**AC servo motor, 400 W, with built-in absolute encoder**

**Who needs it, and why**
- Machine builders who drive one axis of a handling or assembly machine, directly or through a gearhead.
- They need quick indexing, smooth slow running and a known position at power-up, without a homing run.
- Volume: 50,000 a year.

**Performance**
- 400 W: 1.27 Nm continuously at 3000 rpm, bolted to a metal plate in still air at 40 °C.
- 4.8 Nm peak; 6000 rpm maximum.
- Rotor inertia below 0.5 × 10⁻⁴ kg m².
- Shaft load while running: 250 N radially at the middle of the usable length, 68 N axially.
- Position to 17 bits a turn. Turns are still counted with the supply off, and there is no battery to replace.

**It must fit**
- Flange 60 mm square; pilot 50 h7, 3 mm proud; four 5.5 mm holes on a 70 mm circle, for M5 cap screws tightened from behind.
- Shaft 14 h6, ending 30 mm from the mounting face, 25 mm usable, with an M5 thread in its end.
- Our amplifier: three-phase 200 V, 2.8 A continuous, 10.8 A peak. It provides overload protection and holds standing loads.
- Encoder supply 5 V, at most 0.1 A, and one RS-485 pair.
- Separate power and encoder leads with keyed plugs, 4-way and 6-way.

**Limits**
- At most 120 mm behind the mounting face, lead outlets included, bends of the leads excluded.
- At most 50 mm from the axis on the lead side, 34 mm on the other three.
- At most 1.5 kg without leads.

**Environment**
- IP65, except at the shaft passage and the plugs.
- Plugs are handled in service: the encoder must survive an 8 kV contact discharge (IEC 61000-4-2).

# The design

## What the brief turns into

The mounting face is my datum, and depths count rearward from it. The radial load acts 17.5 mm in front. With bearing centres at 4.1 and 73.5, the lever is 21.6 mm and the span 69.4 mm:

- rear bearing: 250 × 21.6 / 69.4 = 78 N
- front bearing: 250 + 78 = 328 N

An M5 head, 8.5 across on the 70 circle, comes within 20.5 mm of the motor's centre lines, and within 20.25 when its screw sits 0.25 mm off centre in the 5.5 mm hole. Corners cut back to 20.3 would foul it, so the body's are cut back to 20.

## Choices that set the layout

| Choice | Taken | Alternative | Why it loses |
|---|---|---|---|
| Poles, on 12 teeth | 10 | 8 | The 2.25 mm yoke would rise from about 1.5 to 1.9 T |
| Frame | Extruded sleeve, open at both ends | Die-cast pot | 1° of draft over 67.5 mm is 1.2 mm a side, against a 2 mm wall at the flats |
| Stator core | Whole ring, needle-wound | Twelve wound segments | More copper fits, but twelve joints must keep a bore round beside a 0.35 mm gap |
| Position | Optical disc | Magnet and sensor on the axis | A stray field of 1% across the magnet's turns the reading by 34 arcmin |
| Turn memory | Magnet and Wiegand pulse sensor | Geared counter | Its wheels would run, and wear, at up to 6000 rpm |

From the front come flange, frame, rear bracket and encoder cover. Four M3 × 74 bolts clamp the first three. At 0.6 Nm each gives about 600 / (0.2 × 3) = 1000 N. With a friction of 0.15 at radius 31, the joint holds about 19 Nm against the 4.8 Nm peak.

## Getting the torque out of 56 mm

The stack is 45 mm long with a 34 mm bore. Each coil has 42 turns of 0.56 wire, with four coils in series per phase. With about 1 T in the gap, a pole carries 0.31 mWb:

- linkage: 168 turns × 0.92 × 0.31 mWb = 0.048 Wb
- torque constant: 0.048 × 5 pole pairs × 1.5 × √2 = 0.51 Nm/A

| Shaft | Needed | Available |
|---|---|---|
| Continuous | 1.27 Nm, so 2.5 A | 2.8 A |
| Peak | 4.8 Nm | 0.51 × 10.8 = 5.5 Nm before saturation; about 5.2 estimated with it |
| 6000 rpm | 0.51 × 628 / √3 = 185 V between lines | 200 V, so light torque only |

Copper loss is 3 × 2.5² × 1.39 Ω = 26 W cold, at 10 A/mm². Epoxy round the winding carries that heat to the frame. If the 1 T holds at 20 °C, magnets at 100 °C give about 9% less: 0.464 Nm/A, so 2.74 A continuous and about 4.7 Nm peak.

Twelve teeth and ten poles cog 60 times a turn, every 6°. Two rows of magnets 3° apart cancel the main ripple. Both rows use one lamination, with the front pack turned over.

In 10⁻⁵ kg m², rotor inertia is about 1.9 for steel inside radius 13.5, 1.6 for twenty 3.5 g magnets near radius 15, and 0.6 for the rest: 0.41 × 10⁻⁴ kg m² in all. A rotor radius 10% larger would take it past the limit of 0.5, so the radius stops here.

At 6000 rpm a magnet pulls outward with 0.0035 × 628² × 0.015 = 21 N. If the 0.15 mm glass-fibre band carried a whole row alone, it would see 10 × 21 / 2π / (23 × 0.15) = 10 MPa.

## Holding the stator when the frame grows

The core is 0.095 mm larger than its 56 mm bore, ±0.04. At 160 °C the frame opens by about 0.18, enough to drop it in. In a frame at 100 °C, expansion takes about 0.05 of the fit. The smallest cores in the widest bores then ease, and the resin must hold them: 4.8 Nm puts about 0.1 MPa on its 1800 mm² of frame. That bond is to be tested hot.

## Bearings and shaft

The front 6202 locates the shaft. A steel plate and four M2.5 screws clamp its outer ring on the flange. The rear 6001 slides in a steel sleeve, so heat can move it without wearing aluminium. A wave spring preloads both bearings, by estimate with 73 N at least. That is only 5 N above a 68 N push, so it isn't shown that they stay loaded.

The front bearing sees 328 N radially and about 173 N axially when a pull adds to the preload. That is roughly 490 N equivalent, or about 21,000 h at 3000 rpm from a 7.65 kN rating. Hot grease may end sooner.

Bending at the 15 mm journal is 250 × 21.6 / 331 = 16 MPa. Even tripled for the press fit's edge, that is 49 MPa against roughly 200 in fatigue, so C45 carries it easily; the interface sets the diameter. No circlip holds the front inner ring: its press fit takes pushes on the shaft end.

## Reading a disc beside a hot motor

At track radius 12.5 one count is 0.6 µm. The disc is therefore centred on the turning shaft before its glue sets. The housing that carries LED, mask and boards slides 0.35 mm each way, and is trimmed on live signals through holes in the main board. A shim sets the 0.3 mm gap between mask and disc.

With the supply off, each pulse of the turn sensor powers the turn counter and its direction sensor, both still to be drawn.

## Pieces, materials and processes

| Piece | Material | Process | What it asks of the shape |
|---|---|---|---|
| Flange, bracket, cover | Aluminium A380 | Die-cast, machined | Draft, 0.5 mm stock on machined faces |
| Frame | Aluminium 6063-T6 | Extruded, bored, milled, painted | One section throughout |
| Shaft | Steel C45 | Turned, knurled, ground | Grinding relief at the rear of the output seat |
| Bearing sleeve | Steel C45 | Turned, ground | Only 6 mm is pressed |
| 128 stator sheets | M270-35A, 0.35 mm | Progressive die | Interlocks |
| 46 rotor sheets | DC01, 1 mm | Progressive die | Bore and blank in one stroke |
| Balance rings | Brass C260 | Stamped | Rim left free for drilling |
| Clamp plate | Steel S355 | Stamped, zinc-plated | Flat |
| End rings, encoder housing, dust ring | PPS-GF40 | Injection-moulded | Draft; gate flats on end rings and housing |
| Disc hub | Aluminium 6061-T6 | Turned | One chucking for bore and disc seat |
| Three boards | FR4 | Etched | – |
| Lead hoods | PBT-GF30 V0 | Injection-moulded | Even 1.5 mm walls |
| Lead bushes | Nitrile | Moulded | Side core for the lead |
| Label | PET | Die-cut | – |

At 6.4 million stator sheets a year, a stacking die is the natural choice. Bearings, magnets, disc, mask, photodiode array, LED, turn sensor, O-rings, connectors and screws are bought.

## Leads and sealing

Three 1 mm O-rings, squeezed 20%, seal the housing joints. Each lead passes a rubber bush under a screwed hood. A ferrule on the jacket passes a pull through the bush's collar into the hood's wall, so solder joints and the board plug stay unloaded. Phase cores run to terminals on a connection board. Earth goes to a lug on bare frame under the power hood. The power lead leaves forward, the encoder lead rearward.

## Assembly and service

1. Wind the stator, solder its connection board and shrink the frame on.
2. Fit the power lead, test the winding, then pot it.
3. Clamp the front bearing in the flange, press in the balanced rotor and enter both in the stator.
4. Close with bracket, sleeve and spring.
5. Build and trim the encoder, then run it against a reference.
6. Plug in the encoder lead, and fit cover and hood.

Slack in the encoder cores lets the cover lift for service. The potted stator and power lead are not repairable.

## Check against the brief

- **Volume, 50,000:** the processes chosen suit it; line rate still to be worked out; not costed.
- **Mounting face, shaft, plugs:** interface sizes met. Centred M5 heads clear the frame by 0.5 mm, and heads 0.25 mm off centre still by 0.25; the fit of the screws is to be tested. Each ear has a flat seat milled under the head, since a head with a sharp lower edge could otherwise reach 0.2 mm into the 0.6 mm radius where the flange's ear meets the body.
- **Length 120:** met, 106.1 at the encoder bush.
- **50 and 34 from the axis:** met, 42.1 at the power hood and 30.1 at the label.
- **1.5 kg:** met, 1.36 kg.
- **Inertia:** met, 0.41 × 10⁻⁴ kg m².
- **Continuous torque:** 2.74 A with hot magnets is too near 2.8 A to call met, as friction and iron loss come on top, so it too needs the extra flux named below; temperature is to be tested. I estimate 124 °C in the winding, within class F.
- **4.8 Nm and 6000 rpm:** to be tested; the calculation reaches both cold, but only 4.7 Nm hot. Stack or magnets must gain flux, with 6000 rpm kept within 200 V.
- **Smooth slow running:** to be tested.
- **Shaft loads:** met for strength; preload and grease life to be tested. A spring that measures near 68 N must be made stronger.
- **17 bits, turns without battery:** resolution met, 2^17 = 131,072 counts; accuracy open; counting in both directions to be tested.
- **5 V, 0.1 A:** about 44 mA estimated; to be tested.
- **IP65:** to be tested.
- **8 kV:** a TVS array for the pair and the 5 V line isn't in the model yet; it must be added beside the socket, then tested.

Weak spots still open:

- One read head sees the rear bearing's play. 0.0125 mm at radius 12.5 is 3.4 arcmin, far coarser than one count. The buyer must say whether 17 bits means accuracy too; if so, a second head is needed opposite.
- The main board may reach 104 °C, and its lead socket is rated for 105. Nitrile seals also run near their limit. Before release, both need grades for more heat, such as a 125 °C socket with its plug, and FKM seals.
- At 100 °C the loosest sleeve fit in the bracket, 0.025 mm, is used up. The fit must become tighter, and the sleeve's bore wider to suit.

design.py (build123d, millimetres) builds the pieces and their assembly, and ends with product, the parts list, where each made piece names the folder of its shop programs. Its other words: bodies: what moves as one, the first standing still; joins: how the copies of a body hold; joints: a tree, each at 0 in the pose drawn; flexible: thin and springy; cables: drawn only; order: each copy with the way it comes from, and how far; show: about six seconds of the product at work; stands: false if it is held, hung or bolted down; mounted: what a wall, door or bench holds; in_place: wound, tied or threaded where it sits; yearly: how many are made in a year; spec: the ratings, loads, sizes and flows of such a product; drives: what moves each axis; tools: tool points with their payload; tolerances: datums, sizes and fits that matter, by piece. Part 1 of 2:

FILE: design.py
"""AC servo motor, 60 mm flange, 400 W, 200 V, 3000 rpm, with an optical absolute encoder.

Pieces are drawn about the motor's axis, z toward the rear. A name that ends in _AT is a depth behind the mounting face.
"""
from functools import cache
from math import cos, hypot, radians, sin, sqrt, tan

from build123d import *


# ---- What flange, frame, bracket and cover share
SIDE = 60
RELIEF, RELIEF_R, EDGE_R = 20, 4.75, 2  # the corner reliefs clear ISO 4762 M5 heads, even off centre in their holes, and their key
SCREW_R, BOLT_ANGLE, COVER_SCREW_ANGLE = 31, 58, 32  # a screw at each end of each flat
M3_CLEAR, M2_CLEAR, LOCK_T = 3.4, 2.4, 1  # screws and their lock washers
TAP_DRILL, POINT = {2: 1.6, 2.5: 2.05, 3: 2.5, 5: 4.2}, 140
STOCK, DRAFT, CORE_DRAFT, ROOT_R = 0.5, 1, 3, 0.6  # die castings: machining stock; draft outside and on cores; radius at a rib's root
FINE_DRAFT = 0.6  # on mouldings, where a face guides or fits
GATE_FLAT = 0.6  # a round moulding that sits in a bore is gated on a flat, which keeps a stub of 0.5 inside its outline
LEAD_IN, SLIP = 0.4, 0.03
SPIGOT_L, GLAND_FROM, GLAND_W, GLAND_DEEP, CORD = 3.5, 1, 1.5, 0.8, 1  # spigots with O-ring grooves

# ---- Flange: the 60 mm servo face, with a 50 h7 pilot and four M5 clearance holes on a 70 circle
PILOT_D, PILOT_H, MOUNT_PCD, MOUNT_HOLE, MOUNT_SINK = 50, 3, 70, 5.5, 6
ROOT_RELIEF_W, ROOT_RELIEF_DEEP = 1.5, 0.2
EAR_T, EAR_R, FLANGE_T = 6, 4, 8.5
FACE_SUNK, SHAFT_HOLE = 0.2, 22  # inside its turned rim the pilot's face stays as cast
POCKET_IN, POCKET_OUT, POCKET_FLOOR, POCKET_RIB, POCKET_R = 20.2, 23.3, 0.5, 7, 0.6
FRONT_BOSS_R, FRONT_WELL_R, FRONT_WEB_AT, FRONT_RIB, WELL_CORNER_R = 20.3, 24.1, 4, 5.5, 1.2
LIP_R, LIP_RELIEF = 15.5, 0.4  # the lip bears on the outer ring only
BOLT_L, BOLT_THREAD, BOLT_DRILL = 74, 6.3, 7.1  # a bolt enters 4.5 +-0.35, and the tap leaves 5.3 of full thread

# ---- Bearings: bore, outside, width, outside of the inner ring
FRONT_BEARING, FRONT_BEARING_AT = (15, 35, 11, 21.4), -1.4  # 6202-2RS C3, locating, in a K6 seat
REAR_BEARING, REAR_BEARING_AT = (12, 28, 8, 17.1), 69.5  # 6001-2RS C3, floating
# Each journal over its bearing's bore, and its band. The front ring's grip holds the shaft against a push on its end, so it is always tight
FRONT_FIT, FRONT_BAND = 0.007, [-0.003, 0.002]  # the upper part of k5
REAR_FIT, REAR_BAND = 0.003, [-0.006, 0.002]  # j5
FRONT_SEAT_BAND = [-0.013, 0.003]  # K6
# A plate clamps the front outer ring on the lip with 1.4 kN or more, warm or cold. The ring, 0.12 short at worst, stands proud of its boss
CLAMP_AT, CLAMP_PROUD = FRONT_BEARING_AT + FRONT_BEARING[2], 0.2
FRONT_BOSS_END = CLAMP_AT - CLAMP_PROUD
CLAMP_D, CLAMP_BORE, CLAMP_T, CLAMP_SEAT = 50, 30.5, 2, 50.6
CLAMP_SCREW, CLAMP_SCREW_L, CLAMP_SCREW_R, CLAMP_HOLE, CLAMP_SINK, CLAMP_THREAD, CLAMP_DRILL = 2.5, 6, 20.5, 3, 5.6, 4.9, 5.8
# The rear outer ring slides in a steel sleeve, whose bore allows for what the press fit closes
SLEEVE_SEAT, SLEEVE_FIT, SLEEVE_BORE, SLEEVE_EDGE = 30.4, 0.05, 28.04, 0.3
SLEEVE_LAND, SLEEVE_STEP = 6, 0.1  # only the land is pressed; the end that lies by the bracket's stiff floor is a loose pilot
# Three nested turns keep both bearings loaded against the rated thrust of 68 N
WAVE_AT = REAR_BEARING_AT + REAR_BEARING[2]
WAVE_OUT, WAVE_IN, WAVE_T, WAVE_TURNS, WAVE_FREE, WAVE_GAP, WAVE_SUNK = 27, 21, 0.25, 3, 3.3, 1.5, 0.2
SLEEVE_L = REAR_BEARING[2] + WAVE_GAP

# ---- Frame
BRACKET_AT = 76
FRAME_L = BRACKET_AT - FLANGE_T
FRONT_BORE, STATOR_BORE, SHRINK_FIT = 55, 56, 0.095  # half of the fit is left when the motor is hot
SHRINK_BAND = [-0.04, 0.04]  # on the core's outside: the smallest core is still tight in the widest frame
LABEL_L, LABEL_W, LABEL_T, LABEL_R, LABEL_AT = 22, 29, 0.1, 0.5, 40.5

# ---- Rear bracket
BRACKET_T, NOTCH_FLOOR, NOTCH_X, NOTCH_Y, NOTCH_R = 4.5, 2, 12, 22.6, 3.7
REAR_BOSS_R, REAR_WELL_R, REAR_WEB, REAR_RIB, REAR_RIB_H, REAR_HOLE = 17, 25.6, 1.5, 4.5, 3.7, 13
COVER_BORE, ENCODER_SEAT = 52, 45

# ---- Encoder cover
COVER_AT = BRACKET_AT + BRACKET_T
COVER_BASE, COVER_L, CUP_D, CUP_EDGE, BASE_EDGE = 7, 24, 49, 1, 0.6
CUP_WALL, COVER_BORE_L = 2, 4
PAD_X, PAD_W, PAD_FROM, PAD_ROOM_X, PAD_ROOM_W = 27.5, 25, 7.3, 24.6, 14

# ---- Shaft: 14 h6 x 25 output with an M5 end hole
SHAFT_D, SHAFT_OUT, SHAFT_USABLE, SHAFT_CHAMFER = 14, 30, 25, 0.6
SHAFT_RELIEF_W, SHAFT_RELIEF_DEEP = 1.5, 0.15  # the grinding wheel runs out here
END_THREAD, END_THREAD_L, END_DRILL_L, END_SINK = 5, 12, 16, 7.2
COLLAR_D, CORE_SEAT, KNURL_FIT, REAR_COLLAR_D, NECK_D, STUB_D, STUB_PLAY = 19, 16, 0.08, 15.5, 11, 6, 0.01
HUB_AT, SHIM_T, SHIM_D, SHAFT_END_AT, FLAT_FROM_AT, FLAT_DEEP = 83, 0.3, 12, 90, 86, 0.5  # the hub stops on a shim, chosen from 0.1 to 0.5

# ---- Stator, 12 teeth, wound by a needle. On a tooth, x runs outward along it and y across
TEETH, STACK_AT, STACK_L, STATOR_SHEET = 12, 18.5, 45, 0.35
STACK_END = STACK_AT + STACK_L
HALF_PITCH = 180 / TEETH
TOOTH_ANGLES = [(2 * k - 1) * HALF_PITCH for k in range(TEETH)]  # a slot faces the power lead
AIR_BORE, TOOTH_W, SHOE_X, YOKE_R, SLOT_MOUTH, SLOT_R = 34, 4, 17.8, 25.8, 2.4, 0.4
STATOR_LOCK_R, STATOR_LOCK_D, LOCK_ANGLES = 26.3, 1.2, TOOTH_ANGLES[1::2]  # interlocks, half a sheet deep
PEG_R, PEG_HOLE, PEG_L, PEG_PLAY, PEG_ANGLES = 26.6, 1.2, 1.5, 0.1, TOOTH_ANGLES[::4]
KEY_R, KEY_ANGLE = 0.8, TOOTH_ANGLES[2]  # the notch in the rim clocks the stator to the frame's window
LINER_T, LINER_PROUD, LINER_PLAY = 0.2, 2, 0.05  # a liner runs on past the stack into both end rings
LINING = LINER_T + LINER_PLAY
# 0.62 over its enamel, the wire fills 63% of the 20.1 mm2 beside the needle's lane; four coils a phase give 1.39 ohms and 0.51 Nm/A
TURNS, WIRE, WIRE_OVER, NEEDLE_LANE = 42, 0.56, 0.62, 1.4
COIL_IN, COIL_OUT, COIL_WINDOW, HEAD_BUILD, HEAD_R = SHOE_X + LINING, YOKE_R - LINING, TOOTH_W + 2 * LINING, 2.5, 4
END_BORE, END_PLATE, SADDLE_H, SADDLE_R, GUIDE_W, WALL_H = 34.3, 2.2, 2.8, 0.55, 6.9, 5.6
HEAD_H, FRONT_END_D, REAR_END_D = SADDLE_H + HEAD_BUILD, FRONT_BORE - 0.2, STATOR_BORE - 0.2
PIN_X, PIN_Y, PIN_D, PIN_FOOT, PIN_L, PIN_HOLE = 25.85, 1.35, 0.8, 1.2, 6.4, 1
PIN_POST_X, PIN_POST_H, PIN_ROOM_W, WRAP_H = 24.8, 4.2, 5, 2 * WIRE_OVER
RING_AT = STACK_END + WALL_H
RING_OUT, RING_IN, RING_T, RIM_BORE, RIM_H = 53.9, 36.8, 1.2, 54.1, 7.2  # the rear end ring's rim centres the board, and screens it from the frame
POWER_CORE, CORE_PITCH, TERMINAL_R, TERMINAL_D, TERMINAL_H, TERMINAL_HOLE = 1.6, 3.2, 20.6, 1.3, 2.4, 1.4
PHASES, TERMINAL_STEP = {"U": 0, "V": -1, "W": 1}, 14  # each phase's place in the row; the cores fan out to terminals with 3 between them
CORES_AT = RING_AT + RING_T + POWER_CORE / 2 + 0.05
POT_BORE, POT_COVER, POT_CLEAR, POT_CROWN_R = 34.6, 0.6, 0.4, 25

# ---- Rotor, 10 poles in two rows. The front pack is turned over, which sets the rows SKEW apart
POLES, ROTOR_L, ROTOR_SHEET, CORE_FLAT, CORE_R, SKEW = 10, 46, 1, 13.5, 14.5, 3
ROTOR_AT = STACK_AT - (ROTOR_L - STACK_L) / 2
POLE_ANGLES = [SKEW / 2 + 360 * k / POLES for k in range(POLES)]
MAGNET_W, MAGNET_T, MAGNET_CROWN, MAGNET_L, MAGNET_EDGE, MAGNET_PLAY, BAND_T = 7.5, 3, 8, ROTOR_L / 2, 0.2, 0.1, 0.15
ROTOR_HOLE_R, ROTOR_HOLE, CLOCK_ANGLES, ROTOR_LOCK_ANGLES = 10.9, 2, (0, 180), (72, 108, 252, 288)  # holes for the press tool's pins; interlocks
BALANCE_D, BALANCE_T, BALANCE_HOLE = 30, 1.5, 2.4
CORE_AT, CORE_END = ROTOR_AT - BALANCE_T, ROTOR_AT + ROTOR_L + BALANCE_T

# ---- Encoder. It runs nearly as hot as the frame, so its bought parts are grades for 105 deg C or more
BASE_T, BASE_HOLE, BASE_TRIM = 2, 17, 0.35  # the housing slides BASE_TRIM each way, with mask, LED and boards, to bring them onto the tracks
BASE_SCREW_R, BASE_SCREW_ANGLES, BASE_SCREW_HOLE, BASE_THREAD, BASE_DRILL, WASHER_T, DRIVER_HOLE = 17.8, (90, 270), 2.8, 4.5, 5.3, 0.3, 3.6
POST_R, POST_D, POST_PILOT, POST_DEEP, MAIN_BOARD_AT = 18.3, 4.4, 1.8, 6, 93
POST_CORE, POST_CORE_DEEP = 2.2, 5
DOWEL_ANGLES, DOWEL_D, DOWEL_HOLE, DOWEL_PROUD, DOWEL_POINT = (67, 202), 2.5, 2.6, 5, 1  # they take the main board, one way only, before the link pins meet it
DUST_RING_D, DUST_RING_WALL, DUST_RING_PLAY = 43.6, 1, 0.2  # the ring hangs on the main board, which seats on the posts alone
BASE_R, BASE_TOP = ENCODER_SEAT / 2 - BASE_TRIM, COVER_AT + BASE_T
POST_H, DUST_RING_AT = MAIN_BOARD_AT - BASE_TOP, BASE_TOP + DUST_RING_PLAY
DUST_RING_H = MAIN_BOARD_AT - DUST_RING_AT
MAIN_T, MAIN_HOLE, DETECTOR_T = 1.6, 2.5, 1
DETECTOR_FROM, DETECTOR_R, DETECTOR_W, DETECTOR_PEGS, DETECTOR_HOLE = 8.8, 20.3, 19.6, [(10.8, -7.5), (10.8, 7.5)], 1.5
TRACK_R, ARRAY_W, ARRAY_T, MASK_T = 12.5, 5, 0.9, 0.5
DISC_D, DISC_BORE, DISC_T, DISC_AT = 30, 13.5, 1, 85.2
HUB_D, HUB_FLANGE_D, HUB_L, SET_SCREW_AT, SET_SCREW_L, COUNTER_MAGNET_T = 13, 16, 9.5, 88.2, 4, 2
HUB_BORE, HUB_EDGE = STUB_D + 0.02, 0.3
LED_AT, LED_BOSS_D, LED_BOSS_AT, LED_PITCH, LED_HOLE = 92.1, 7.6, 87, 2.54, 0.9
LED_D, LED_L, LED_FLANGE_D, LED_FLANGE_T = 4.7, 5.2, 5.4, 0.5  # TO-46 can with a lens
LINK_X, LINK_Y, LINK_PINS, LINK_PITCH, LINK_HOLE = 17.2, 5.5, 6, 1.27, 0.65
LINK_D, LINK_SHOULDER, LINK_TAIL, LINK_ENTERS, LINK_SOCKET_W, LINK_SOCKET_H, LINK_FUNNEL, LINK_POINT = 0.5, 0.8, 0.8, 3, 1.8, 4.3, 1.1, 0.15
LINK_SIGNALS = ["+3V3", "GND", "SIN", "COS", "CODE", "CLOCK"]
SENSOR_PITCH = 11
SOCKET_X, SOCKET_W, SOCKET_L, SOCKET_H, PLUG_OUT = -11.4, 6, 5.4, 3.2, 1.4

# ---- Lead outlets on the far flat. On an outlet, x runs along the lead, y upward and z away from the motor
POWER_OUTLET_AT, POWER_HOOD_L, ENCODER_OUTLET_AT, ENCODER_HOOD_L = 61, 28, 96.1, 16
WINDOW_W, POWER_WINDOW, ENCODER_WINDOW = 9.6, (4, 1.8), (8.1, 2.3)  # each window's length and corner radius
POWER_SCREWS_X, POWER_SCREW_Y, ENCODER_SCREW_Y = (-10.5, 10.5), 12.5, 9.5  # where the wall is thick enough for blind holes
HOOD_SCREW_L, HOOD_THREAD, HOOD_DRILL = 5, 3.1, 3.9
HOOD_W, HOOD_H, HOOD_WALL, HOOD_R, HOOD_EDGE, HOOD_EAR_L, HOOD_EAR_T, HOOD_EAR_END = 13, 12.1, 1.5, 3, 2, 7, 2.5, 3
GASKET_T, SQUEEZE, BUSH_SQUEEZE, BUSH_R, BUSH_NOSE, LEAD_H = 1, 0.2, 0.3, 4.1, 2, 5.5
# A pull on a lead goes from the ferrule on its jacket through the bush's collar into the hood's wall; two cheeks take push and twist
BUSH_COLLAR_R, BUSH_COLLAR_T, CHEEK_T, CHEEK_FOOT, ANCHOR_PLAY = 4.8, 1.5, 1.4, 3, 0.15
FERRULE_D, FERRULE_T, FERRULE_L, FERRULE_BITE = 9, 0.6, 3.2, 0.2
SLEEVE_WALL, POWER_SLEEVE_L, ENCODER_SLEEVE_L = 0.8, 2, 3.6
POWER_LEAD, ENCODER_LEAD, ENCODER_CORE = 6, 5, 0.8
EARTH_X, EARTH_Y, BAY_L, BAY_END, BAY_H = -2.3, -12.5, 10.4, 17.7, 7.5  # the earth screw stands on the bare frame, in a bay of the power hood
LUG_T, LUG_L, LUG_BARREL, LUG_ROOM, TOOTHED_T = 0.8, 9, 3, 6.6, 0.4
CORE_LOOP_R, CORE_LOOP_RISE = 4.3, 4.4  # slack for lifting the cover
PLUG_PITCH, PLUG_H, PLUG_L = 4.2, 9.8, 24
POWER_PLUG_PLACE, ENCODER_PLUG_PLACE = (-57, 82, 0), (-43, 80, 0)

UP = (Align.CENTER, Align.CENTER, Align.MIN)
OVER = Location((0, 0, 0), (180, 0, 0))
FRONT_RING = Rot(0, 0, 2 * PEG_ANGLES[0]) * OVER  # turned over, with its pegs in the same holes


def polar(r, angle):
    return r * cos(radians(angle)), r * sin(radians(angle))


def lean(height, angle=DRAFT):
    """How far a drafted wall moves over that height."""
    return height * tan(radians(angle))


def quarters(r, angle):
    return [polar(r, angle + 90 * k) for k in range(4)]


def turned(point, angle):
    return tuple(Vector(*point).rotate(Axis.Z, angle))[:2]


def half_section(points, rounded=(), radius=0.8):
    """A section of (r, z) points to revolve about z; the corners whose numbers are in rounded get the radius."""
    with BuildSketch(Plane.XZ) as section:
        Polygon(*points, align=None)
        if rounded:
            fillet([section.vertices().sort_by_distance((*points[k], 0))[0] for k in rounded], radius)
    return section.sketch


def blind_thread(d, thread_l, drill_l):
    """Section of a tapped hole that runs from z = 0 toward -z."""
    core = TAP_DRILL[d] / 2
    return half_section([(0, 0), (d / 2, 0), (d / 2, -thread_l), (core, -thread_l), (core, -drill_l), (0, -drill_l - core / tan(radians(POINT / 2)))])


@cache
def tapped_hole(d, thread_l, drill_l):
    with BuildPart() as hole:
        revolve(blind_thread(d, thread_l, drill_l))
    return hole.part


def body_outline(z=0):
    with BuildSketch(Plane.XY.offset(z)) as outline:
        Rectangle(SIDE, SIDE)
        with GridLocations(2 * SIDE, 2 * SIDE, 2, 2):
            RectangleRounded(2 * (SIDE - RELIEF), 2 * (SIDE - RELIEF), RELIEF_R, mode=Mode.SUBTRACT)
        fillet([v for v in outline.vertices() if max(abs(v.X), abs(v.Y)) > SIDE / 2 - 0.01], EDGE_R)
    return outline.sketch


def arc_pocket(inner, outer, count, rib, mouth, floor, corner):
    """One of count pockets between two radii, with ribs of that width between them; drafted, and rounded at the floor."""
    with BuildPart() as pocket:
        with BuildSketch(Plane.XY.offset(mouth)) as plan:
            Circle(outer)
            Circle(inner, mode=Mode.SUBTRACT)
            for side, keep in ((1, Align.MIN), (-1, Align.MAX)):
                with PolarLocations(0, 1, side * 180 / count), Locations((0, -side * rib / 2)):
                    Rectangle(2 * SIDE, SIDE, align=(Align.CENTER, keep), mode=Mode.SUBTRACT)
            fillet(plan.vertices(), corner)
        extrude(amount=abs(floor - mouth), dir=(0, 0, 1 if floor > mouth else -1), taper=CORE_DRAFT)
        fillet(pocket.faces().sort_by(Axis.Z)[-1 if floor > mouth else 0].edges(), corner * 0.55)
    return pocket.part


def spigot_cut(bore, root, way):
    """What the lathe takes off round a spigot that stands on the face z = root and enters that bore."""
    r, far = (bore - SLIP) / 2, SIDE
    points = [(far, 0), (r, 0), (r, GLAND_FROM), (bore / 2 - GLAND_DEEP, GLAND_FROM), (bore / 2 - GLAND_DEEP, GLAND_FROM + GLAND_W),
              (r, GLAND_FROM + GLAND_W), (r, SPIGOT_L - LEAD_IN), (r - LEAD_IN, SPIGOT_L), (r - 4, SPIGOT_L), (r - 4, SPIGOT_L + 1), (far, SPIGOT_L + 1)]
    return half_section([(x, root + way * z) for x, z in points])


# ======== Housing

def flange_casting():
    face, spigot_end, boss_end = -PILOT_H + FACE_SUNK, FLANGE_T + SPIGOT_L + STOCK, FRONT_BOSS_END + STOCK
    pilot, spigot, nest, bore = PILOT_D / 2 + STOCK, FRONT_BORE / 2 + STOCK, CLAMP_SEAT / 2 - STOCK, FRONT_BEARING[1] / 2 - STOCK
    with BuildPart() as casting:
        # the ears are what is left of a plate behind the mounting face
        with Locations((0, 0, -STOCK)):
            Box(2 * SIDE, 2 * SIDE, EAR_T + 2 * STOCK, align=UP)
        extrude(body_outline(-STOCK), amount=FLANGE_T + 2 * STOCK, taper=DRAFT)
        fillet([edge for edge in casting.edges(Select.NEW) if edge.center().Z > 0], ROOT_R)
        with BuildSketch(Plane.XY.offset(-STOCK)):
            RectangleRounded(SIDE, SIDE, EAR_R)
        extrude(amount=FLANGE_T + 2 * STOCK, taper=DRAFT, mode=Mode.INTERSECT)
        # pilot with its rim in front; spigot and bearing boss behind
        revolve(half_section([(0, face), (POCKET_OUT - 0.2, face), (POCKET_OUT - 0.1, -PILOT_H - STOCK), (pilot, -PILOT_H - STOCK), (pilot + 0.1, -STOCK),
                              (spigot + 0.1, -STOCK), (spigot + 0.1, FLANGE_T), (spigot, spigot_end), (nest + 0.2, spigot_end),
                              (nest, boss_end), (0, boss_end)], (4, 9), ROOT_R))
        # four wells between boss and spigot; the ribs between them take the clamp screws
        well = arc_pocket(FRONT_BOSS_R, FRONT_WELL_R, 4, FRONT_RIB, boss_end, FRONT_WEB_AT, WELL_CORNER_R)
        with PolarLocations(0, 4):
            add(well, mode=Mode.SUBTRACT)
        # cored bearing bore and shaft hole
        floor = FRONT_BEARING_AT + STOCK
        revolve(half_section([(0, face), (SHAFT_HOLE / 2 - STOCK, face), (SHAFT_HOLE / 2 - STOCK - 0.2, floor), (bore - 0.4, floor), (bore + 0.2, boss_end), (0, boss_end)], (3,)), mode=Mode.SUBTRACT)
        # four arc pockets in the pilot's face
        pocket = arc_pocket(POCKET_IN, POCKET_OUT, 4, POCKET_RIB, -PILOT_H - STOCK, POCKET_FLOOR, POCKET_R)
        with PolarLocations(0, 4):
            add(pocket, mode=Mode.SUBTRACT)
    return casting.part


def make_flange():
    seat, hole, pilot, nest = FRONT_BEARING[1] / 2, SHAFT_HOLE / 2, PILOT_D / 2, CLAMP_SEAT / 2
    lip = FRONT_BEARING_AT - LIP_RELIEF
    with BuildPart() as flange:
        add(flange_casting())
        # mounting face and pilot, relieved at its root
        revolve(half_section([(SIDE, 0), (pilot + ROOT_RELIEF_W, 0), (pilot + ROOT_RELIEF_W, ROOT_RELIEF_DEEP), (pilot, ROOT_RELIEF_DEEP), (pilot, -PILOT_H + LEAD_IN),
                              (pilot - LEAD_IN, -PILOT_H), (POCKET_IN, -PILOT_H), (POCKET_IN, -PILOT_H - 1), (SIDE, -PILOT_H - 1)]), mode=Mode.SUBTRACT)
        revolve(spigot_cut(FRONT_BORE, FLANGE_T, 1), mode=Mode.SUBTRACT)
        # flat seats for the mounting screws' heads; the mill takes away the radius at the ears' roots
        with BuildSketch(Plane.XY.offset(EAR_T)):
            with GridLocations(2 * SIDE, 2 * SIDE, 2, 2):
                RectangleRounded(2 * (SIDE - RELIEF), 2 * (SIDE - RELIEF), RELIEF_R)
        extrude(amount=FLANGE_T, mode=Mode.SUBTRACT)
        # bearing seat with its lip, and the clamp plate's recess
        revolve(half_section([(0, -PILOT_H), (hole, -PILOT_H), (hole, lip), (LIP_R, lip), (LIP_R, FRONT_BEARING_AT), (seat, FRONT_BEARING_AT), (seat, FRONT_BOSS_END - LEAD_IN),
                              (seat + LEAD_IN, FRONT_BOSS_END), (nest, FRONT_BOSS_END), (nest, FLANGE_T + 2 * SPIGOT_L), (0, FLANGE_T + 2 * SPIGOT_L)]), mode=Mode.SUBTRACT)
        with Locations(OVER), Locations(*quarters(MOUNT_PCD / 2, 45)):
            CounterSinkHole(MOUNT_HOLE / 2, MOUNT_SINK / 2, FLANGE_T, 90)
        with Locations(*[(x, y, FRONT_BOSS_END) for x, y in quarters(CLAMP_SCREW_R, 45)]):
            add(tapped_hole(CLAMP_SCREW, CLAMP_THREAD, CLAMP_DRILL), mode=Mode.SUBTRACT)
        with Locations(*[(x, y, FLANGE_T) for x, y in quarters(SCREW_R, BOLT_ANGLE)]):
            add(tapped_hole(3, BOLT_THREAD, BOLT_DRILL), mode=Mode.SUBTRACT)
    return flange.part


def make_clamp_plate():
    with BuildPart() as plate:
        with BuildSketch():
            Circle(CLAMP_D / 2)
            Circle(CLAMP_BORE / 2, mode=Mode.SUBTRACT)
        extrude(amount=CLAMP_T)
        with Locations(*[(x, y, CLAMP_T) for x, y in quarters(CLAMP_SCREW_R, 45)]):
            CounterSinkHole(CLAMP_HOLE / 2, CLAMP_SINK / 2, counter_sink_angle=90)
    return plate.part


def on_frame(x, y):
    """A point of the power outlet, as the frame's (z, y)."""
    return POWER_OUTLET_AT - x - FLANGE_T, -y


def hood_screws(xs, y):
    return [(x, side * y) for x in xs for side in (-1, 1)]


def make_frame():
    front, rear, shoulder = FRONT_BORE / 2, STATOR_BORE / 2, STACK_AT - FLANGE_T
    with BuildPart() as frame:
        extrude(body_outline(), amount=FRAME_L)
        with Locations(*quarters(SCREW_R, BOLT_ANGLE), *quarters(SCREW_R, COVER_SCREW_ANGLE)):
            Hole(M3_CLEAR / 2)
        revolve(half_section([(0, 0), (front + LEAD_IN, 0), (front, LEAD_IN), (front, shoulder), (rear, shoulder), (rear, FRAME_L - LEAD_IN), (rear + LEAD_IN, FRAME_L), (0, FRAME_L)]), mode=Mode.SUBTRACT)
        # window for the power cores, four blind M2 holes for their hood, and M3 for the earth screw
        with BuildSketch(Plane.YZ.offset(-SIDE / 2)):
            with Locations((0, CORES_AT - FLANGE_T)):
                RectangleRounded(WINDOW_W, *POWER_WINDOW)
            with Locations(on_frame(EARTH_X, EARTH_Y)[::-1]):
                Circle(3 / 2)
        extrude(amount=SIDE / 4, mode=Mode.SUBTRACT)
        with Locations(*[Location((-SIDE / 2, *on_frame(*place)[::-1]), (0, -90, 0)) for place in hood_screws(POWER_SCREWS_X, POWER_SCREW_Y)]):
            add(tapped_hole(2, HOOD_THREAD, HOOD_DRILL), mode=Mode.SUBTRACT)
    return frame.part


def base_screws():
    return [polar(BASE_SCREW_R, angle) for angle in BASE_SCREW_ANGLES]


def bracket_casting():
    boss_end, floor, back = REAR_BEARING_AT - BRACKET_AT - STOCK, WAVE_AT + WAVE_GAP - BRACKET_AT - STOCK, BRACKET_T + STOCK
    spigot, ring, seat, bore = STATOR_BORE / 2 + STOCK, COVER_BORE / 2 + STOCK, ENCODER_SEAT / 2 - STOCK, SLEEVE_SEAT / 2 - STOCK
    spigot_end, ring_end, hole = -SPIGOT_L - STOCK, back + SPIGOT_L, REAR_HOLE / 2 - STOCK
    with BuildPart() as casting:
        extrude(body_outline(-STOCK), amount=back + STOCK, taper=DRAFT)
        # notches for the heads of the through bolts
        with BuildSketch(Plane.XY.offset(NOTCH_FLOOR)):
            with PolarLocations(0, 4), Locations((NOTCH_X, NOTCH_Y)):
                RectangleRounded(16, 16, NOTCH_R, align=Align.MIN)
        extrude(amount=BRACKET_T, taper=-CORE_DRAFT, mode=Mode.SUBTRACT)
        # spigot and bearing boss in front; the cover's spigot behind
        revolve(half_section([(0, boss_end), (REAR_BOSS_R + 2, boss_end), (REAR_BOSS_R + 2, spigot_end), (spigot, spigot_end), (spigot + 0.1, -STOCK),
                              (ring - 0.3, -STOCK), (ring - 0.3, back), (ring - 0.1, back), (ring - 0.2, ring_end), (seat + 0.1, ring_end), (seat - 0.1, back), (0, back)], (10,)))
        slope = lean(REAR_WEB - boss_end, CORE_DRAFT)
        revolve(half_section([(REAR_BOSS_R, boss_end), (REAR_BOSS_R + slope, REAR_WEB), (REAR_WELL_R - slope, REAR_WEB), (REAR_WELL_R, boss_end)], (1, 2), 1), mode=Mode.SUBTRACT)
        # four ribs; two of them take the encoder's screws
        with BuildSketch(Plane.XY.offset(REAR_WEB + 1)):
            with PolarLocations((REAR_BOSS_R + REAR_WELL_R) / 2, 4):
                Rectangle(REAR_WELL_R - REAR_BOSS_R + 1, REAR_RIB)
        extrude(amount=-REAR_RIB_H - 1, taper=CORE_DRAFT)
        fillet(casting.edges(Select.NEW), ROOT_R)
        # cored bearing pocket and shaft hole
        revolve(half_section([(0, boss_end), (bore + 0.2, boss_end), (bore - 0.3, floor), (hole - 0.1, floor), (hole + 0.1, back), (0, back)], (2,)), mode=Mode.SUBTRACT)
    return casting.part


def make_rear_bracket():
    seat, hole, nest = SLEEVE_SEAT / 2, REAR_HOLE / 2, ENCODER_SEAT / 2
    boss_end, floor, ring_end = REAR_BEARING_AT - BRACKET_AT, WAVE_AT + WAVE_GAP - BRACKET_AT, BRACKET_T + SPIGOT_L
    with BuildPart() as bracket:
        add(bracket_casting())
        revolve(spigot_cut(STATOR_BORE, 0, -1), mode=Mode.SUBTRACT)
        revolve(spigot_cut(COVER_BORE, BRACKET_T, 1), mode=Mode.SUBTRACT)
        # the sleeve's seat, shaft hole and the encoder's seat
        revolve(half_section([(0, boss_end - 1), (REAR_WELL_R, boss_end - 1), (REAR_WELL_R, boss_end), (seat + LEAD_IN, boss_end), (seat, boss_end + LEAD_IN), (seat, floor),
                              (hole, floor), (hole, BRACKET_T), (nest, BRACKET_T), (nest, ring_end - LEAD_IN), (nest + LEAD_IN, ring_end), (nest + LEAD_IN, ring_end + 1), (0, ring_end + 1)]), mode=Mode.SUBTRACT)
        with Locations(*quarters(SCREW_R, BOLT_ANGLE)):
            Hole(M3_CLEAR / 2)
        with Locations(*quarters(SCREW_R, COVER_SCREW_ANGLE)):
            Hole(3 / 2)
        with Locations(*[(x, y, BRACKET_T) for x, y in base_screws()]):
            add(tapped_hole(2, BASE_THREAD, BASE_DRILL), mode=Mode.SUBTRACT)
    return bracket.part


def make_bearing_sleeve():
    bore, out, edge = SLEEVE_BORE / 2, (SLEEVE_SEAT + SLEEVE_FIT) / 2, SLEEVE_EDGE
    pilot = out - SLEEVE_STEP
    with BuildPart() as sleeve:
        revolve(half_section([(bore + edge, 0), (out, 0), (out, SLEEVE_LAND), (pilot, SLEEVE_LAND + edge), (pilot, SLEEVE_L - edge), (pilot - edge, SLEEVE_L),
                              (bore, SLEEVE_L), (bore, edge)]))
    return sleeve.part


def cover_casting():
    cup, roof, bore, step = CUP_D / 2, COVER_L - CUP_WALL, COVER_BORE / 2 - STOCK, COVER_BORE_L - STOCK
    with BuildPart() as casting:
        extrude(body_outline(-STOCK), amount=COVER_BASE + STOCK, taper=DRAFT)
        fillet(casting.edges().group_by(Axis.Z)[-1], BASE_EDGE)
        revolve(half_section([(0, 0), (cup + lean(COVER_L), 0), (cup, COVER_L), (0, COVER_L)], (2,), CUP_EDGE))
        fillet(casting.edges(Select.NEW), ROOT_R)
        # pad for the lead's outlet
        with BuildSketch(Plane.XY.offset(COVER_BASE - 1)):
            with Locations((-PAD_X - STOCK - 0.2, 0)):
                RectangleRounded(12, PAD_W, 1, align=(Align.MIN, Align.CENTER))
        extrude(amount=COVER_L - COVER_BASE + 1, taper=DRAFT)
        revolve(half_section([(0, -STOCK), (bore + 0.1, -STOCK), (bore - 0.1, step), (cup - CUP_WALL + lean(roof - step, 1.5), step), (cup - CUP_WALL, roof), (0, roof)], (2, 4)), mode=Mode.SUBTRACT)
        with BuildSketch(Plane.XY.offset(step - 0.5)):
            with Locations((-PAD_ROOM_X, 0)):
                RectangleRounded(10, PAD_ROOM_W, 2, align=(Align.MIN, Align.CENTER))
        extrude(amount=roof - step + 0.5, taper=1.5, mode=Mode.SUBTRACT)
    return casting.part


def make_encoder_cover():
    bore, outlet = COVER_BORE / 2, ENCODER_OUTLET_AT - COVER_AT
    with BuildPart() as cover:
        add(cover_casting())
        revolve(half_section([(0, -1), (SIDE, -1), (SIDE, 0), (bore + LEAD_IN, 0), (bore, LEAD_IN), (bore, COVER_BORE_L), (0, COVER_BORE_L)]), mode=Mode.SUBTRACT)
        with Locations(*quarters(SCREW_R, COVER_SCREW_ANGLE)):
            Hole(M3_CLEAR / 2)
        # the pad's face, its window and two M2 holes
        with Locations((-PAD_X, 0, PAD_FROM)):
            Box(2, PAD_W + 2, COVER_L, align=(Align.MAX, Align.CENTER, Align.MIN), mode=Mode.SUBTRACT)
        with BuildSketch(Plane.YZ.offset(-PAD_X)):
            with Locations((0, outlet)):
                RectangleRounded(WINDOW_W, *ENCODER_WINDOW)
        extrude(amount=PAD_X / 4, mode=Mode.SUBTRACT)
        with Locations(*[Location((-PAD_X, y, outlet), (0, -90, 0)) for y in (-ENCODER_SCREW_Y, ENCODER_SCREW_Y)]):
            add(tapped_hole(2, HOOD_THREAD, HOOD_DRILL), mode=Mode.SUBTRACT)
    return cover.part


def make_label():
    with BuildPart() as label:
        with BuildSketch():
            RectangleRounded(LABEL_L, LABEL_W, LABEL_R)
        extrude(amount=LABEL_T)
    return label.part


# ======== Stator

def slot_corners(inset):
    """Corners of the slot about +x, that far inside its walls: under the shoe, at the yoke, and back on the other side."""
    y = TOOTH_W / 2 + inset
    side = [turned((x, y), -HALF_PITCH) for x in (SHOE_X + inset, sqrt((YOKE_R - inset) ** 2 - y ** 2))]
    return [*side, *[(u, -v) for u, v in side[::-1]]]


def slot_outline(inset=0):
    corners = slot_corners(inset)
    with BuildSketch() as slot:
        with BuildLine():
            Polyline(*corners[2:], ((SHOE_X + inset) / cos(radians(HALF_PITCH)), 0), *corners[:2])
            ThreePointArc(corners[1], (YOKE_R - inset, 0), corners[2])
        make_face()
        fillet([slot.vertices().sort_by_distance((*p, 0))[0] for p in corners], SLOT_R - inset)
        with Locations((SHOE_X, 0)):
            Rectangle(4, SLOT_MOUTH - 2 * inset)
    return slot.sketch


def slotted_ring(outside, bore):
    slot = slot_outline()
    with BuildSketch() as ring:
        Circle(outside / 2)
        Circle(bore / 2, mode=Mode.SUBTRACT)
        with PolarLocations(0, TEETH):
            add(slot, mode=Mode.SUBTRACT)
    return ring.sketch


def interlocks(r, angles, d, sheet):
    """Half-sheared studs, and the pits under them: the die clinches each sheet into the one before."""
    with BuildPart() as pits:
        with Locations(*[polar(r, angle) for angle in angles]):
            Cylinder(d / 2, sheet / 2, align=UP)
    return Pos(0, 0, sheet) * pits.part, pits.part


def make_stator_lamination():
    outside = STATOR_BORE + SHRINK_FIT
    ring, (studs, pits) = slotted_ring(outside, AIR_BORE), interlocks(STATOR_LOCK_R, LOCK_ANGLES, STATOR_LOCK_D, STATOR_SHEET)
    with BuildPart() as lamination:
        with BuildSketch():
            add(ring)
            with Locations(*[polar(PEG_R, angle) for angle in PEG_ANGLES]):
                Circle(PEG_HOLE / 2, mode=Mode.SUBTRACT)
            with Locations(polar(outside / 2, KEY_ANGLE)):
                Circle(KEY_R, mode=Mode.SUBTRACT)
        extrude(amount=STATOR_SHEET)
        add(studs)
        add(pits, mode=Mode.SUBTRACT)
    return lamination.part


def make_slot_liner():
    """It lines the whole slot, and its lips fold round the tips of the shoes."""
    outside, inside = slot_outline(), slot_outline(LINER_T)
    with BuildPart() as liner:
        with BuildSketch():
            add(outside)
            add(inside, mode=Mode.SUBTRACT)
            Circle(END_BORE / 2, mode=Mode.SUBTRACT)
        extrude(amount=STACK_L + 2 * LINER_PROUD, dir=(0, 0, 1))
    return liner.part


def end_ring(outside):
    """A plate with the stack's slots, which the liners enter. Saddles, guides and wall overhang the liners' ends, and keep them from sliding."""
    plate, rise = slotted_ring(outside, END_BORE), lean(WALL_H - END_PLATE, FINE_DRAFT)
    with BuildPart() as tooth:
        with BuildSketch(Plane.YZ.offset(SHOE_X)) as saddle:
            with Locations((0, END_PLATE)):
                Rectangle(COIL_WINDOW, SADDLE_H - END_PLATE, align=(Align.CENTER, Align.MIN))
            fillet(saddle.vertices().group_by(Axis.Y)[-1], SADDLE_R)
        extrude(amount=YOKE_R - SHOE_X)
        with BuildSketch(Plane.XY.offset(END_PLATE)):
            Rectangle(COIL_IN, GUIDE_W, align=(Align.MIN, Align.CENTER))
            Circle(END_BORE / 2, mode=Mode.SUBTRACT)
        extrude(amount=HEAD_H - END_PLATE, taper=FINE_DRAFT)
    with BuildPart() as ring:
        extrude(plate, amount=END_PLATE, dir=(0, 0, 1))
        revolve(half_section([(COIL_OUT, END_PLATE), (outside / 2, END_PLATE), (outside / 2 - rise, WALL_H), (COIL_OUT + rise, WALL_H)]))
        with PolarLocations(0, TEETH, TOOTH_ANGLES[0]):
            add(tooth.part)
        with BuildSketch(), Locations(*[polar(PEG_R, angle) for angle in PEG_ANGLES]):
            Circle((PEG_HOLE - PEG_PLAY) / 2)
        extrude(amount=-PEG_L, taper=CORE_DRAFT)
    return ring.part


def gate_flat(outside):
    """Section of the flat on an end ring's -x side, drafted like the wall."""
    flat = GATE_FLAT - outside / 2
    return half_section([(-outside, 0), (flat, 0), (flat, END_PLATE), (flat + lean(RIM_H - END_PLATE, FINE_DRAFT), RIM_H), (-outside, RIM_H)])


@cache
def make_front_end_ring():
    base = end_ring(FRONT_END_D)
    with BuildPart() as ring:
        add(base)
        extrude(gate_flat(FRONT_END_D), amount=FRONT_END_D / 2, both=True, mode=Mode.SUBTRACT)
    return ring.part


def coil_pins(tooth):
    return [turned((PIN_X, side * PIN_Y), TOOTH_ANGLES[tooth]) for side in (-1, 1)]


def all_coil_pins():
    return [pin for tooth in range(TEETH) for pin in coil_pins(tooth)]


@cache
def make_rear_end_ring():
    """It also carries two pins a tooth, on which the winder starts and ends each coil, and the connection board."""
    out, rim, base = REAR_END_D / 2, RIM_BORE / 2, end_ring(REAR_END_D)
    with BuildPart() as ring:
        add(base)
        revolve(half_section([(rim, WALL_H), (out - lean(WALL_H - END_PLATE, FINE_DRAFT), WALL_H), (out - lean(RIM_H - END_PLATE, FINE_DRAFT), RIM_H), (rim, RIM_H)]))
        # a key for the board, and across from it a gap for the power cores
        with Locations((rim, 0, WALL_H)):
            Cylinder(KEY_R - PEG_PLAY, RIM_H - WALL_H, align=UP)
        with Locations((-rim, 0, WALL_H)):
            Box(4, WINDOW_W, RIM_H, align=UP, mode=Mode.SUBTRACT)
        extrude(gate_flat(REAR_END_D), amount=out, both=True, mode=Mode.SUBTRACT)
        # a post for each pair of pins, and room above it for the wraps
        with BuildSketch(Plane.XY.offset(SADDLE_H - SADDLE_R)), PolarLocations(PIN_POST_X, TEETH, TOOTH_ANGLES[0]):
            Rectangle(PIN_X - PIN_POST_X, COIL_WINDOW, align=(Align.MIN, Align.CENTER))
        extrude(amount=PIN_POST_H - SADDLE_H + SADDLE_R)
        with BuildSketch(Plane.XY.offset(PIN_POST_H)):
            Circle(RING_OUT / 2)
            with PolarLocations(PIN_X, TEETH, TOOTH_ANGLES[0]):
                Rectangle(4, PIN_ROOM_W, mode=Mode.INTERSECT)
        extrude(amount=WALL_H - PIN_POST_H, mode=Mode.SUBTRACT)
        with Locations(*[(x, y, PIN_FOOT) for x, y in all_coil_pins()]):
            Cylinder(PIN_D / 2, WALL_H, align=UP, mode=Mode.SUBTRACT)
        # pits for the last sheet's interlocks
        with Locations(*[polar(STATOR_LOCK_R, angle) for angle in LOCK_ANGLES]):
            Cylinder(STATOR_LOCK_D / 2 + 0.15, STATOR_SHEET * 0.7, align=UP, mode=Mode.SUBTRACT)
    return ring.part


@cache
def make_coil_pin():
    """The knurl on its foot cuts its own seat in the end ring; it is drawn plain"""
    with BuildPart() as pin:
        Cylinder(PIN_D / 2, PIN_L, align=UP)
        chamfer(pin.edges().filter_by(GeomType.CIRCLE), PIN_D / 4)
    return pin.part


@cache
def make_coil():
    """Layers of enamelled wire, drawn as their envelope; each end is wrapped twice round its pin."""
    side = [(x, x * tan(radians(HALF_PITCH)) - NEEDLE_LANE / 2 / cos(radians(HALF_PITCH))) for x in (COIL_IN, COIL_OUT + 1)]
    with BuildPart() as coil:
        with BuildSketch(Plane.YZ.offset(SHOE_X)), Locations((0, STACK_L / 2)):
            RectangleRounded(2 * side[1][1], STACK_L + 2 * HEAD_H, HEAD_R)
            RectangleRounded(COIL_WINDOW, STACK_L + 2 * SADDLE_H, SADDLE_R, mode=Mode.SUBTRACT)
        extrude(amount=YOKE_R - SHOE_X)
        with BuildSketch(Plane.XY.offset(-WALL_H)):
            Polygon(*[(x, -y) for x, y in side], *side[::-1], align=None)
            Circle(COIL_OUT, mode=Mode.INTERSECT)
        extrude(amount=STACK_L + 2 * WALL_H, mode=Mode.INTERSECT)
        with Locations((PIN_POST_X, 0, STACK_L)):
            Box(2, COIL_WINDOW, PIN_POST_H, align=(Align.MIN, Align.CENTER, Align.MIN), mode=Mode.SUBTRACT)
        with Locations((PIN_X, 0, STACK_L + PIN_POST_H)), GridLocations(0, 2 * PIN_Y, 1, 2):
            Cylinder(PIN_D / 2 + WIRE_OVER, WRAP_H, align=UP)
            Cylinder(PIN_D / 2, WRAP_H, align=UP, mode=Mode.SUBTRACT)
    return coil.part


def terminal_place(phase):
    return polar(TERMINAL_R, 180 - PHASES[phase] * TERMINAL_STEP)


def terminals():
    return [terminal_place(phase) for phase in PHASES]


def core_run(phase):
    """Where a phase core leaves the bush's plug and where it meets its terminal, as (x, y, depth), and its way between them."""
    start, end = Vector(POWER_SLEEVE_L - SIDE / 2, PHASES[phase] * CORE_PITCH, CORES_AT), Vector(*terminal_place(phase), CORES_AT)
    way = (end - start).normalized()
    return start, end - way * TERMINAL_D / 2, way


def make_connection_board():
    with BuildPart() as board:
        with BuildSketch():
            Circle(RING_OUT / 2)
            Circle(RING_IN / 2, mode=Mode.SUBTRACT)
            with Locations((RIM_BORE / 2, 0)):
                Circle(KEY_R, mode=Mode.SUBTRACT)
            with Locations(*all_coil_pins()):
                Circle(PIN_HOLE / 2, mode=Mode.SUBTRACT)
            with Locations(*terminals()):
                Circle(TERMINAL_HOLE / 2, mode=Mode.SUBTRACT)
        extrude(amount=RING_T)
    return board.part


@cache
def make_phase_terminal():
    r = TERMINAL_D / 2
    with BuildPart() as terminal:
        revolve(half_section([(0, -RING_T), (r, -RING_T), (r, 0), (1, 0), (1, 0.5), (r, 0.5), (r, TERMINAL_H - 0.4), (1, TERMINAL_H - 0.4), (1, TERMINAL_H), (0, TERMINAL_H)]))
    return terminal.part


def make_potting():
    """Epoxy round both winding heads, the board, the terminals and the lead's cores, joined through the slots. It stops short of spigots and boss."""
    bore, front, rear, board = POT_BORE / 2, -WALL_H - POT_COVER, STACK_L + END_PLATE, STACK_L + WALL_H
    step, brim, crown = REAR_BOSS_R + 2 * POT_CLEAR, BRACKET_AT - SPIGOT_L - POT_CLEAR - STACK_AT, board + RING_T + TERMINAL_H + POT_COVER
    front_ring, rear_ring, coil, pin, terminal = make_front_end_ring(), make_rear_end_ring(), make_coil(), make_coil_pin(), make_phase_terminal()
    with BuildPart() as potting:
        revolve(half_section([(bore, front), (FRONT_BORE / 2, front), (FRONT_BORE / 2, -END_PLATE), (bore, -END_PLATE)]))
        revolve(half_section([(bore, rear), (STATOR_BORE / 2, rear), (STATOR_BORE / 2, brim), (POT_CROWN_R, brim), (POT_CROWN_R, crown), (step, crown), (step, board), (bore, board)]))
        revolve(half_section([(RING_IN / 2, board), (RIM_BORE / 2, board), (RIM_BORE / 2, board + RING_T), (RING_IN / 2, board + RING_T)]), mode=Mode.SUBTRACT)
        with Locations(FRONT_RING):
            add(front_ring, mode=Mode.SUBTRACT)
        with Locations((0, 0, STACK_L)):
            add(rear_ring, mode=Mode.SUBTRACT)
        with PolarLocations(0, TEETH, TOOTH_ANGLES[0]):
            add(coil, mode=Mode.SUBTRACT)
        with Locations(*[(x, y, STACK_L + PIN_FOOT) for x, y in all_coil_pins()]):
            add(pin, mode=Mode.SUBTRACT)
        with Locations(*[(x, y, board + RING_T) for x, y in terminals()]):
            add(terminal, mode=Mode.SUBTRACT)
        with Locations(*[Plane(end + way * TERMINAL_D / 2 - (0, 0, STACK_AT), z_dir=-way) for start, end, way in map(core_run, PHASES)]):
            Cylinder(POWER_CORE / 2, SIDE / 4, align=UP, mode=Mode.SUBTRACT)
        with BuildSketch(Plane.XY.offset(-END_PLATE)), PolarLocations(bore + 0.1, TEETH):
            Rectangle(COIL_OUT - bore - 0.2, NEEDLE_LANE - 0.1, align=(Align.MIN, Align.CENTER))
            Rectangle(COIL_IN - bore, SLOT_MOUTH - 2 * LINING, align=(Align.MIN, Align.CENTER))
        extrude(amount=STACK_L + 2 * END_PLATE)
    return potting.part


# ======== Rotor

def shaft_steps():
    """Diameter, rear end and lead-in chamfer of each step, from the output end."""
    journal = FRONT_BEARING[0] + FRONT_FIT
    return [(SHAFT_D, SHAFT_USABLE - SHAFT_OUT, SHAFT_CHAMFER), (journal, CLAMP_AT, 0.3), (COLLAR_D, CORE_AT, 0.3),
            (CORE_SEAT + KNURL_FIT, CORE_END, 0.2), (REAR_COLLAR_D, REAR_BEARING_AT, LEAD_IN), (REAR_BEARING[0] + REAR_FIT, WAVE_AT + 1, 0.3),
            (NECK_D, HUB_AT - SHIM_T, 0.3), (STUB_D - STUB_PLAY, SHAFT_END_AT, LEAD_IN)]


def shaft_contour():
    """(r, z) along the shaft. Up to the collar each step is chamfered in front, from the collar on behind."""
    points, start = [], -SHAFT_OUT
    for d, end, edge in shaft_steps():
        points += [(d / 2 - edge, start), (d / 2, start + edge)] if start < CORE_AT else [(d / 2, start)]
        points += [(d / 2, end)] if end <= CORE_AT else [(d / 2, end - edge), (d / 2 - edge, end)]
        start = end
    return list(dict.fromkeys((round(r, 4), round(z, 4)) for r, z in points))

def make_shaft():
    with BuildPart() as shaft:
        revolve(half_section([(0, -SHAFT_OUT), *shaft_contour(), (0, SHAFT_END_AT)]))
        with BuildSketch(Plane.XZ), Locations((SHAFT_D / 2 - SHAFT_RELIEF_DEEP, SHAFT_USABLE - SHAFT_OUT)):
            Rectangle(1, SHAFT_RELIEF_W, align=(Align.MIN, Align.MAX))
        revolve(mode=Mode.SUBTRACT)
        with Locations(Location((0, 0, -SHAFT_OUT), (180, 0, 0))):
            add(tapped_hole(END_THREAD, END_THREAD_L, END_DRILL_L), mode=Mode.SUBTRACT)
            CounterSinkHole(1, END_SINK / 2, END_THREAD_L, 90)
        # flat for the hub's set screw
        with Locations((STUB_D / 2 - FLAT_DEEP, 0, FLAT_FROM_AT)):
            Box(STUB_D, STUB_D, STUB_D, align=(Align.MIN, Align.CENTER, Align.MIN), mode=Mode.SUBTRACT)
    return shaft.part


def make_rotor_lamination():
    """Ten flat seats; the ribs between them place the magnets."""
    studs, pits = interlocks(ROTOR_HOLE_R, ROTOR_LOCK_ANGLES, ROTOR_HOLE, ROTOR_SHEET)
    with BuildPart() as lamination:
        with BuildSketch():
            Circle(CORE_R)
            with PolarLocations(CORE_FLAT, POLES, POLE_ANGLES[0]):
                RectangleRounded(MAGNET_T, MAGNET_W + MAGNET_PLAY, MAGNET_EDGE, align=(Align.MIN, Align.CENTER), mode=Mode.SUBTRACT)
            Circle(CORE_SEAT / 2, mode=Mode.SUBTRACT)
            with Locations(*[polar(ROTOR_HOLE_R, angle) for angle in CLOCK_ANGLES]):
                Circle(ROTOR_HOLE / 2, mode=Mode.SUBTRACT)
        extrude(amount=ROTOR_SHEET)
        add(studs)
        add(pits, mode=Mode.SUBTRACT)
    return lamination.part


def make_balance_ring():
    """An end plate for the pack and its magnets. The balancing drill takes up to 0.9 g mm a hole out of its rim."""
    with BuildPart() as ring:
        with BuildSketch():
            Circle(BALANCE_D / 2)
            Circle(CORE_SEAT / 2, mode=Mode.SUBTRACT)
            with Locations(*[polar(ROTOR_HOLE_R, angle) for angle in (*CLOCK_ANGLES, *ROTOR_LOCK_ANGLES)]):
                Circle(BALANCE_HOLE / 2, mode=Mode.SUBTRACT)
        extrude(amount=BALANCE_T)
    return ring.part


def make_magnet():
    """A loaf: its thin edges make the field nearly a sine."""
    with BuildPart() as magnet:
        with BuildSketch():
            RectangleRounded(MAGNET_T + 1, MAGNET_W, MAGNET_EDGE, align=(Align.MIN, Align.CENTER))
            with Locations((MAGNET_T - MAGNET_CROWN, 0)):
                Circle(MAGNET_CROWN, mode=Mode.INTERSECT)
        extrude(amount=MAGNET_L)
    return magnet.part


def make_magnet_band():
    with BuildPart() as band:
        with BuildSketch():
            Circle(CORE_FLAT + MAGNET_T + BAND_T)
            Circle(CORE_FLAT + MAGNET_T - 0.02, mode=Mode.SUBTRACT)  # wound under tension
        extrude(amount=ROTOR_L)
    return band.part


def inner_ring(bore, outside, width, land):
    with BuildSketch(Plane.XZ) as section:
        with Locations((bore / 2, 0)):
            RectangleRounded((land - bore) / 2, width, 0.4, align=Align.MIN)
        with Locations(((bore + outside) / 4, width / 2)):
            Circle((outside - bore) / 8 + 0.02, mode=Mode.SUBTRACT)
    return section.sketch


def outer_ring(bore, outside, width, land):
    """The outer ring, with its seals and the row of balls that runs in the inner ring's groove."""
    with BuildSketch(Plane.XZ) as section:
        with Locations((outside / 2, width / 2)):
            RectangleRounded(2, width, 0.4, align=(Align.MAX, Align.CENTER))
        with Locations((land / 2 + 0.05, width / 2)):
            Rectangle((outside - land) / 2 - 1, width - 0.6, align=(Align.MIN, Align.CENTER))
        with Locations(((bore + outside) / 4, width / 2)):
            Circle((outside - bore) / 8)
    return section.sketch


def make_front_inner_ring():
    with BuildPart() as ring:
        revolve(inner_ring(*FRONT_BEARING))
    return ring.part


def make_front_outer_ring():
    with BuildPart() as ring:
        revolve(outer_ring(*FRONT_BEARING))
    return ring.part


def make_rear_inner_ring():
    with BuildPart() as ring:
        revolve(inner_ring(*REAR_BEARING))
    return ring.part


def make_rear_outer_ring():
    with BuildPart() as ring:
        revolve(outer_ring(*REAR_BEARING))
    return ring.part


def make_wave_washer():
    """Three waves a turn, pressed down from WAVE_FREE and drawn WAVE_SUNK into their seat; the nested turns are drawn as one"""
    rise = (WAVE_GAP + WAVE_SUNK - WAVE_TURNS * WAVE_T) / 2
    rims = [Edge.make_spline([Vector(*polar(d / 2, a), rise * (1 - cos(radians(3 * a)))) for a in range(0, 360, 10)], periodic=True) for d in (WAVE_IN, WAVE_OUT)]
    with BuildPart() as washer:
        add(Solid.extrude(Face.make_surface_from_curves(*rims), (0, 0, WAVE_TURNS * WAVE_T)))
    return washer.part


def o_ring(bore):
    """Section of an O-ring that lies in the middle of its gland in that bore."""
    with BuildSketch(Plane.XZ) as cord:
        with Locations(((bore - GLAND_DEEP) / 2, 0)):
            Circle(CORD / 2)
    return cord.sketch


def make_flange_o_ring():
    with BuildPart() as ring:
        revolve(o_ring(FRONT_BORE))
    return ring.part


def make_bracket_o_ring():
    with BuildPart() as ring:
        revolve(o_ring(STATOR_BORE))
    return ring.part


def make_cover_o_ring():
    with BuildPart() as ring:
        revolve(o_ring(COVER_BORE))
    return ring.part


# ======== Encoder

def dowels():
    return [polar(POST_R, angle) for angle in DOWEL_ANGLES]


def make_encoder_housing():
    dowel, peg, top = DOWEL_D / 2, (DETECTOR_HOLE - PEG_PLAY) / 2, POST_H + DOWEL_PROUD
    with BuildPart() as guide:
        revolve(half_section([(0, 0), (dowel + lean(POST_H, FINE_DRAFT), 0), (dowel - lean(DOWEL_PROUD - DOWEL_POINT, FINE_DRAFT), top - DOWEL_POINT), (dowel / 2, top), (0, top)]))
    with BuildPart() as housing:
        with BuildSketch():
            Circle(BASE_R)
            Circle(BASE_HOLE / 2, mode=Mode.SUBTRACT)
            # on its flat, the gate takes nothing from the room for trimming
            with Locations((BASE_R - GATE_FLAT, 0)):
                Rectangle(BASE_R, BASE_R, align=(Align.MIN, Align.CENTER), mode=Mode.SUBTRACT)
            with Locations(*base_screws()):
                Circle(BASE_SCREW_HOLE / 2, mode=Mode.SUBTRACT)
            # the link pins end in this slot
            with Locations((LINK_X, LINK_Y)):
                SlotOverall(LINK_PINS * LINK_PITCH + 1, 2, rotation=90, mode=Mode.SUBTRACT)
        extrude(amount=BASE_T)
        # dowels and posts for the main board, pegs for the detector board
        with Locations(*[(x, y, BASE_T) for x, y in dowels()]):
            add(guide.part)
        with Locations(*[(x, y, BASE_T) for x, y in quarters(POST_R, 45)]):
            Cone(POST_D / 2 + lean(POST_H), POST_D / 2, POST_H, align=UP)
        with Locations(*[(x, y, BASE_T + POST_H - POST_DEEP) for x, y in quarters(POST_R, 45)]):
            Cone(POST_PILOT / 2 - lean(POST_DEEP, FINE_DRAFT), POST_PILOT / 2, POST_DEEP, align=UP, mode=Mode.SUBTRACT)
        with Locations(*quarters(POST_R, 45)):
            Cone(POST_CORE / 2, POST_CORE / 2 - lean(POST_CORE_DEEP, 2), POST_CORE_DEEP, align=UP, mode=Mode.SUBTRACT)
        with Locations(*[(x, y, BASE_T) for x, y in DETECTOR_PEGS]):
            Cone(peg, peg - lean(PEG_L, CORE_DRAFT), PEG_L, align=UP)
    return housing.part


def make_dust_ring():
    """Screens the room between housing and main board, and holds the LED over the code track."""
    out, top, boss = DUST_RING_D / 2, DUST_RING_H, LED_BOSS_AT - DUST_RING_AT
    inside, flange = out - DUST_RING_WALL, LED_AT - LED_FLANGE_T - DUST_RING_AT
    with BuildPart() as ring:
        revolve(half_section([(inside + lean(top, FINE_DRAFT), 0), (out + lean(top, FINE_DRAFT), 0), (out, top), (inside - lean(top, FINE_DRAFT), top)]))
        with BuildSketch(Plane.XY.offset(top)):
            with Locations((TRACK_R, 0)):
                Circle(LED_BOSS_D / 2)
                Rectangle(inside + 0.5 - TRACK_R, DUST_RING_WALL + 0.2, align=(Align.MIN, Align.CENTER))
        extrude(amount=boss - top, taper=DRAFT)
        fillet([edge for edge in ring.edges(Select.NEW) if 0.01 < edge.center().Z < top - 0.01], DUST_RING_WALL / 2)
        with Locations((TRACK_R, 0, boss)):
            Cone(LED_D / 2 + 0.03, LED_D / 2 + 0.1, flange - boss, align=UP, mode=Mode.SUBTRACT)
        with Locations((TRACK_R, 0, flange)):
            Cone(LED_FLANGE_D / 2 + 0.1, LED_FLANGE_D / 2 + 0.15, top - flange, align=UP, mode=Mode.SUBTRACT)
    return ring.part


def link_pins():
    return [(LINK_X, LINK_Y + (k - (LINK_PINS - 1) / 2) * LINK_PITCH) for k in range(LINK_PINS)]


def make_detector_board():
    with BuildPart() as board:
        with BuildSketch():
            Circle(DETECTOR_R)
            with Locations((DETECTOR_FROM, 0)):
                Rectangle(DETECTOR_R, DETECTOR_W, align=(Align.MIN, Align.CENTER), mode=Mode.INTERSECT)
            with Locations(*DETECTOR_PEGS):
                Circle(DETECTOR_HOLE / 2, mode=Mode.SUBTRACT)
            with Locations(*link_pins()):
                Circle(LINK_HOLE / 2, mode=Mode.SUBTRACT)
        extrude(amount=DETECTOR_T)
    return board.part
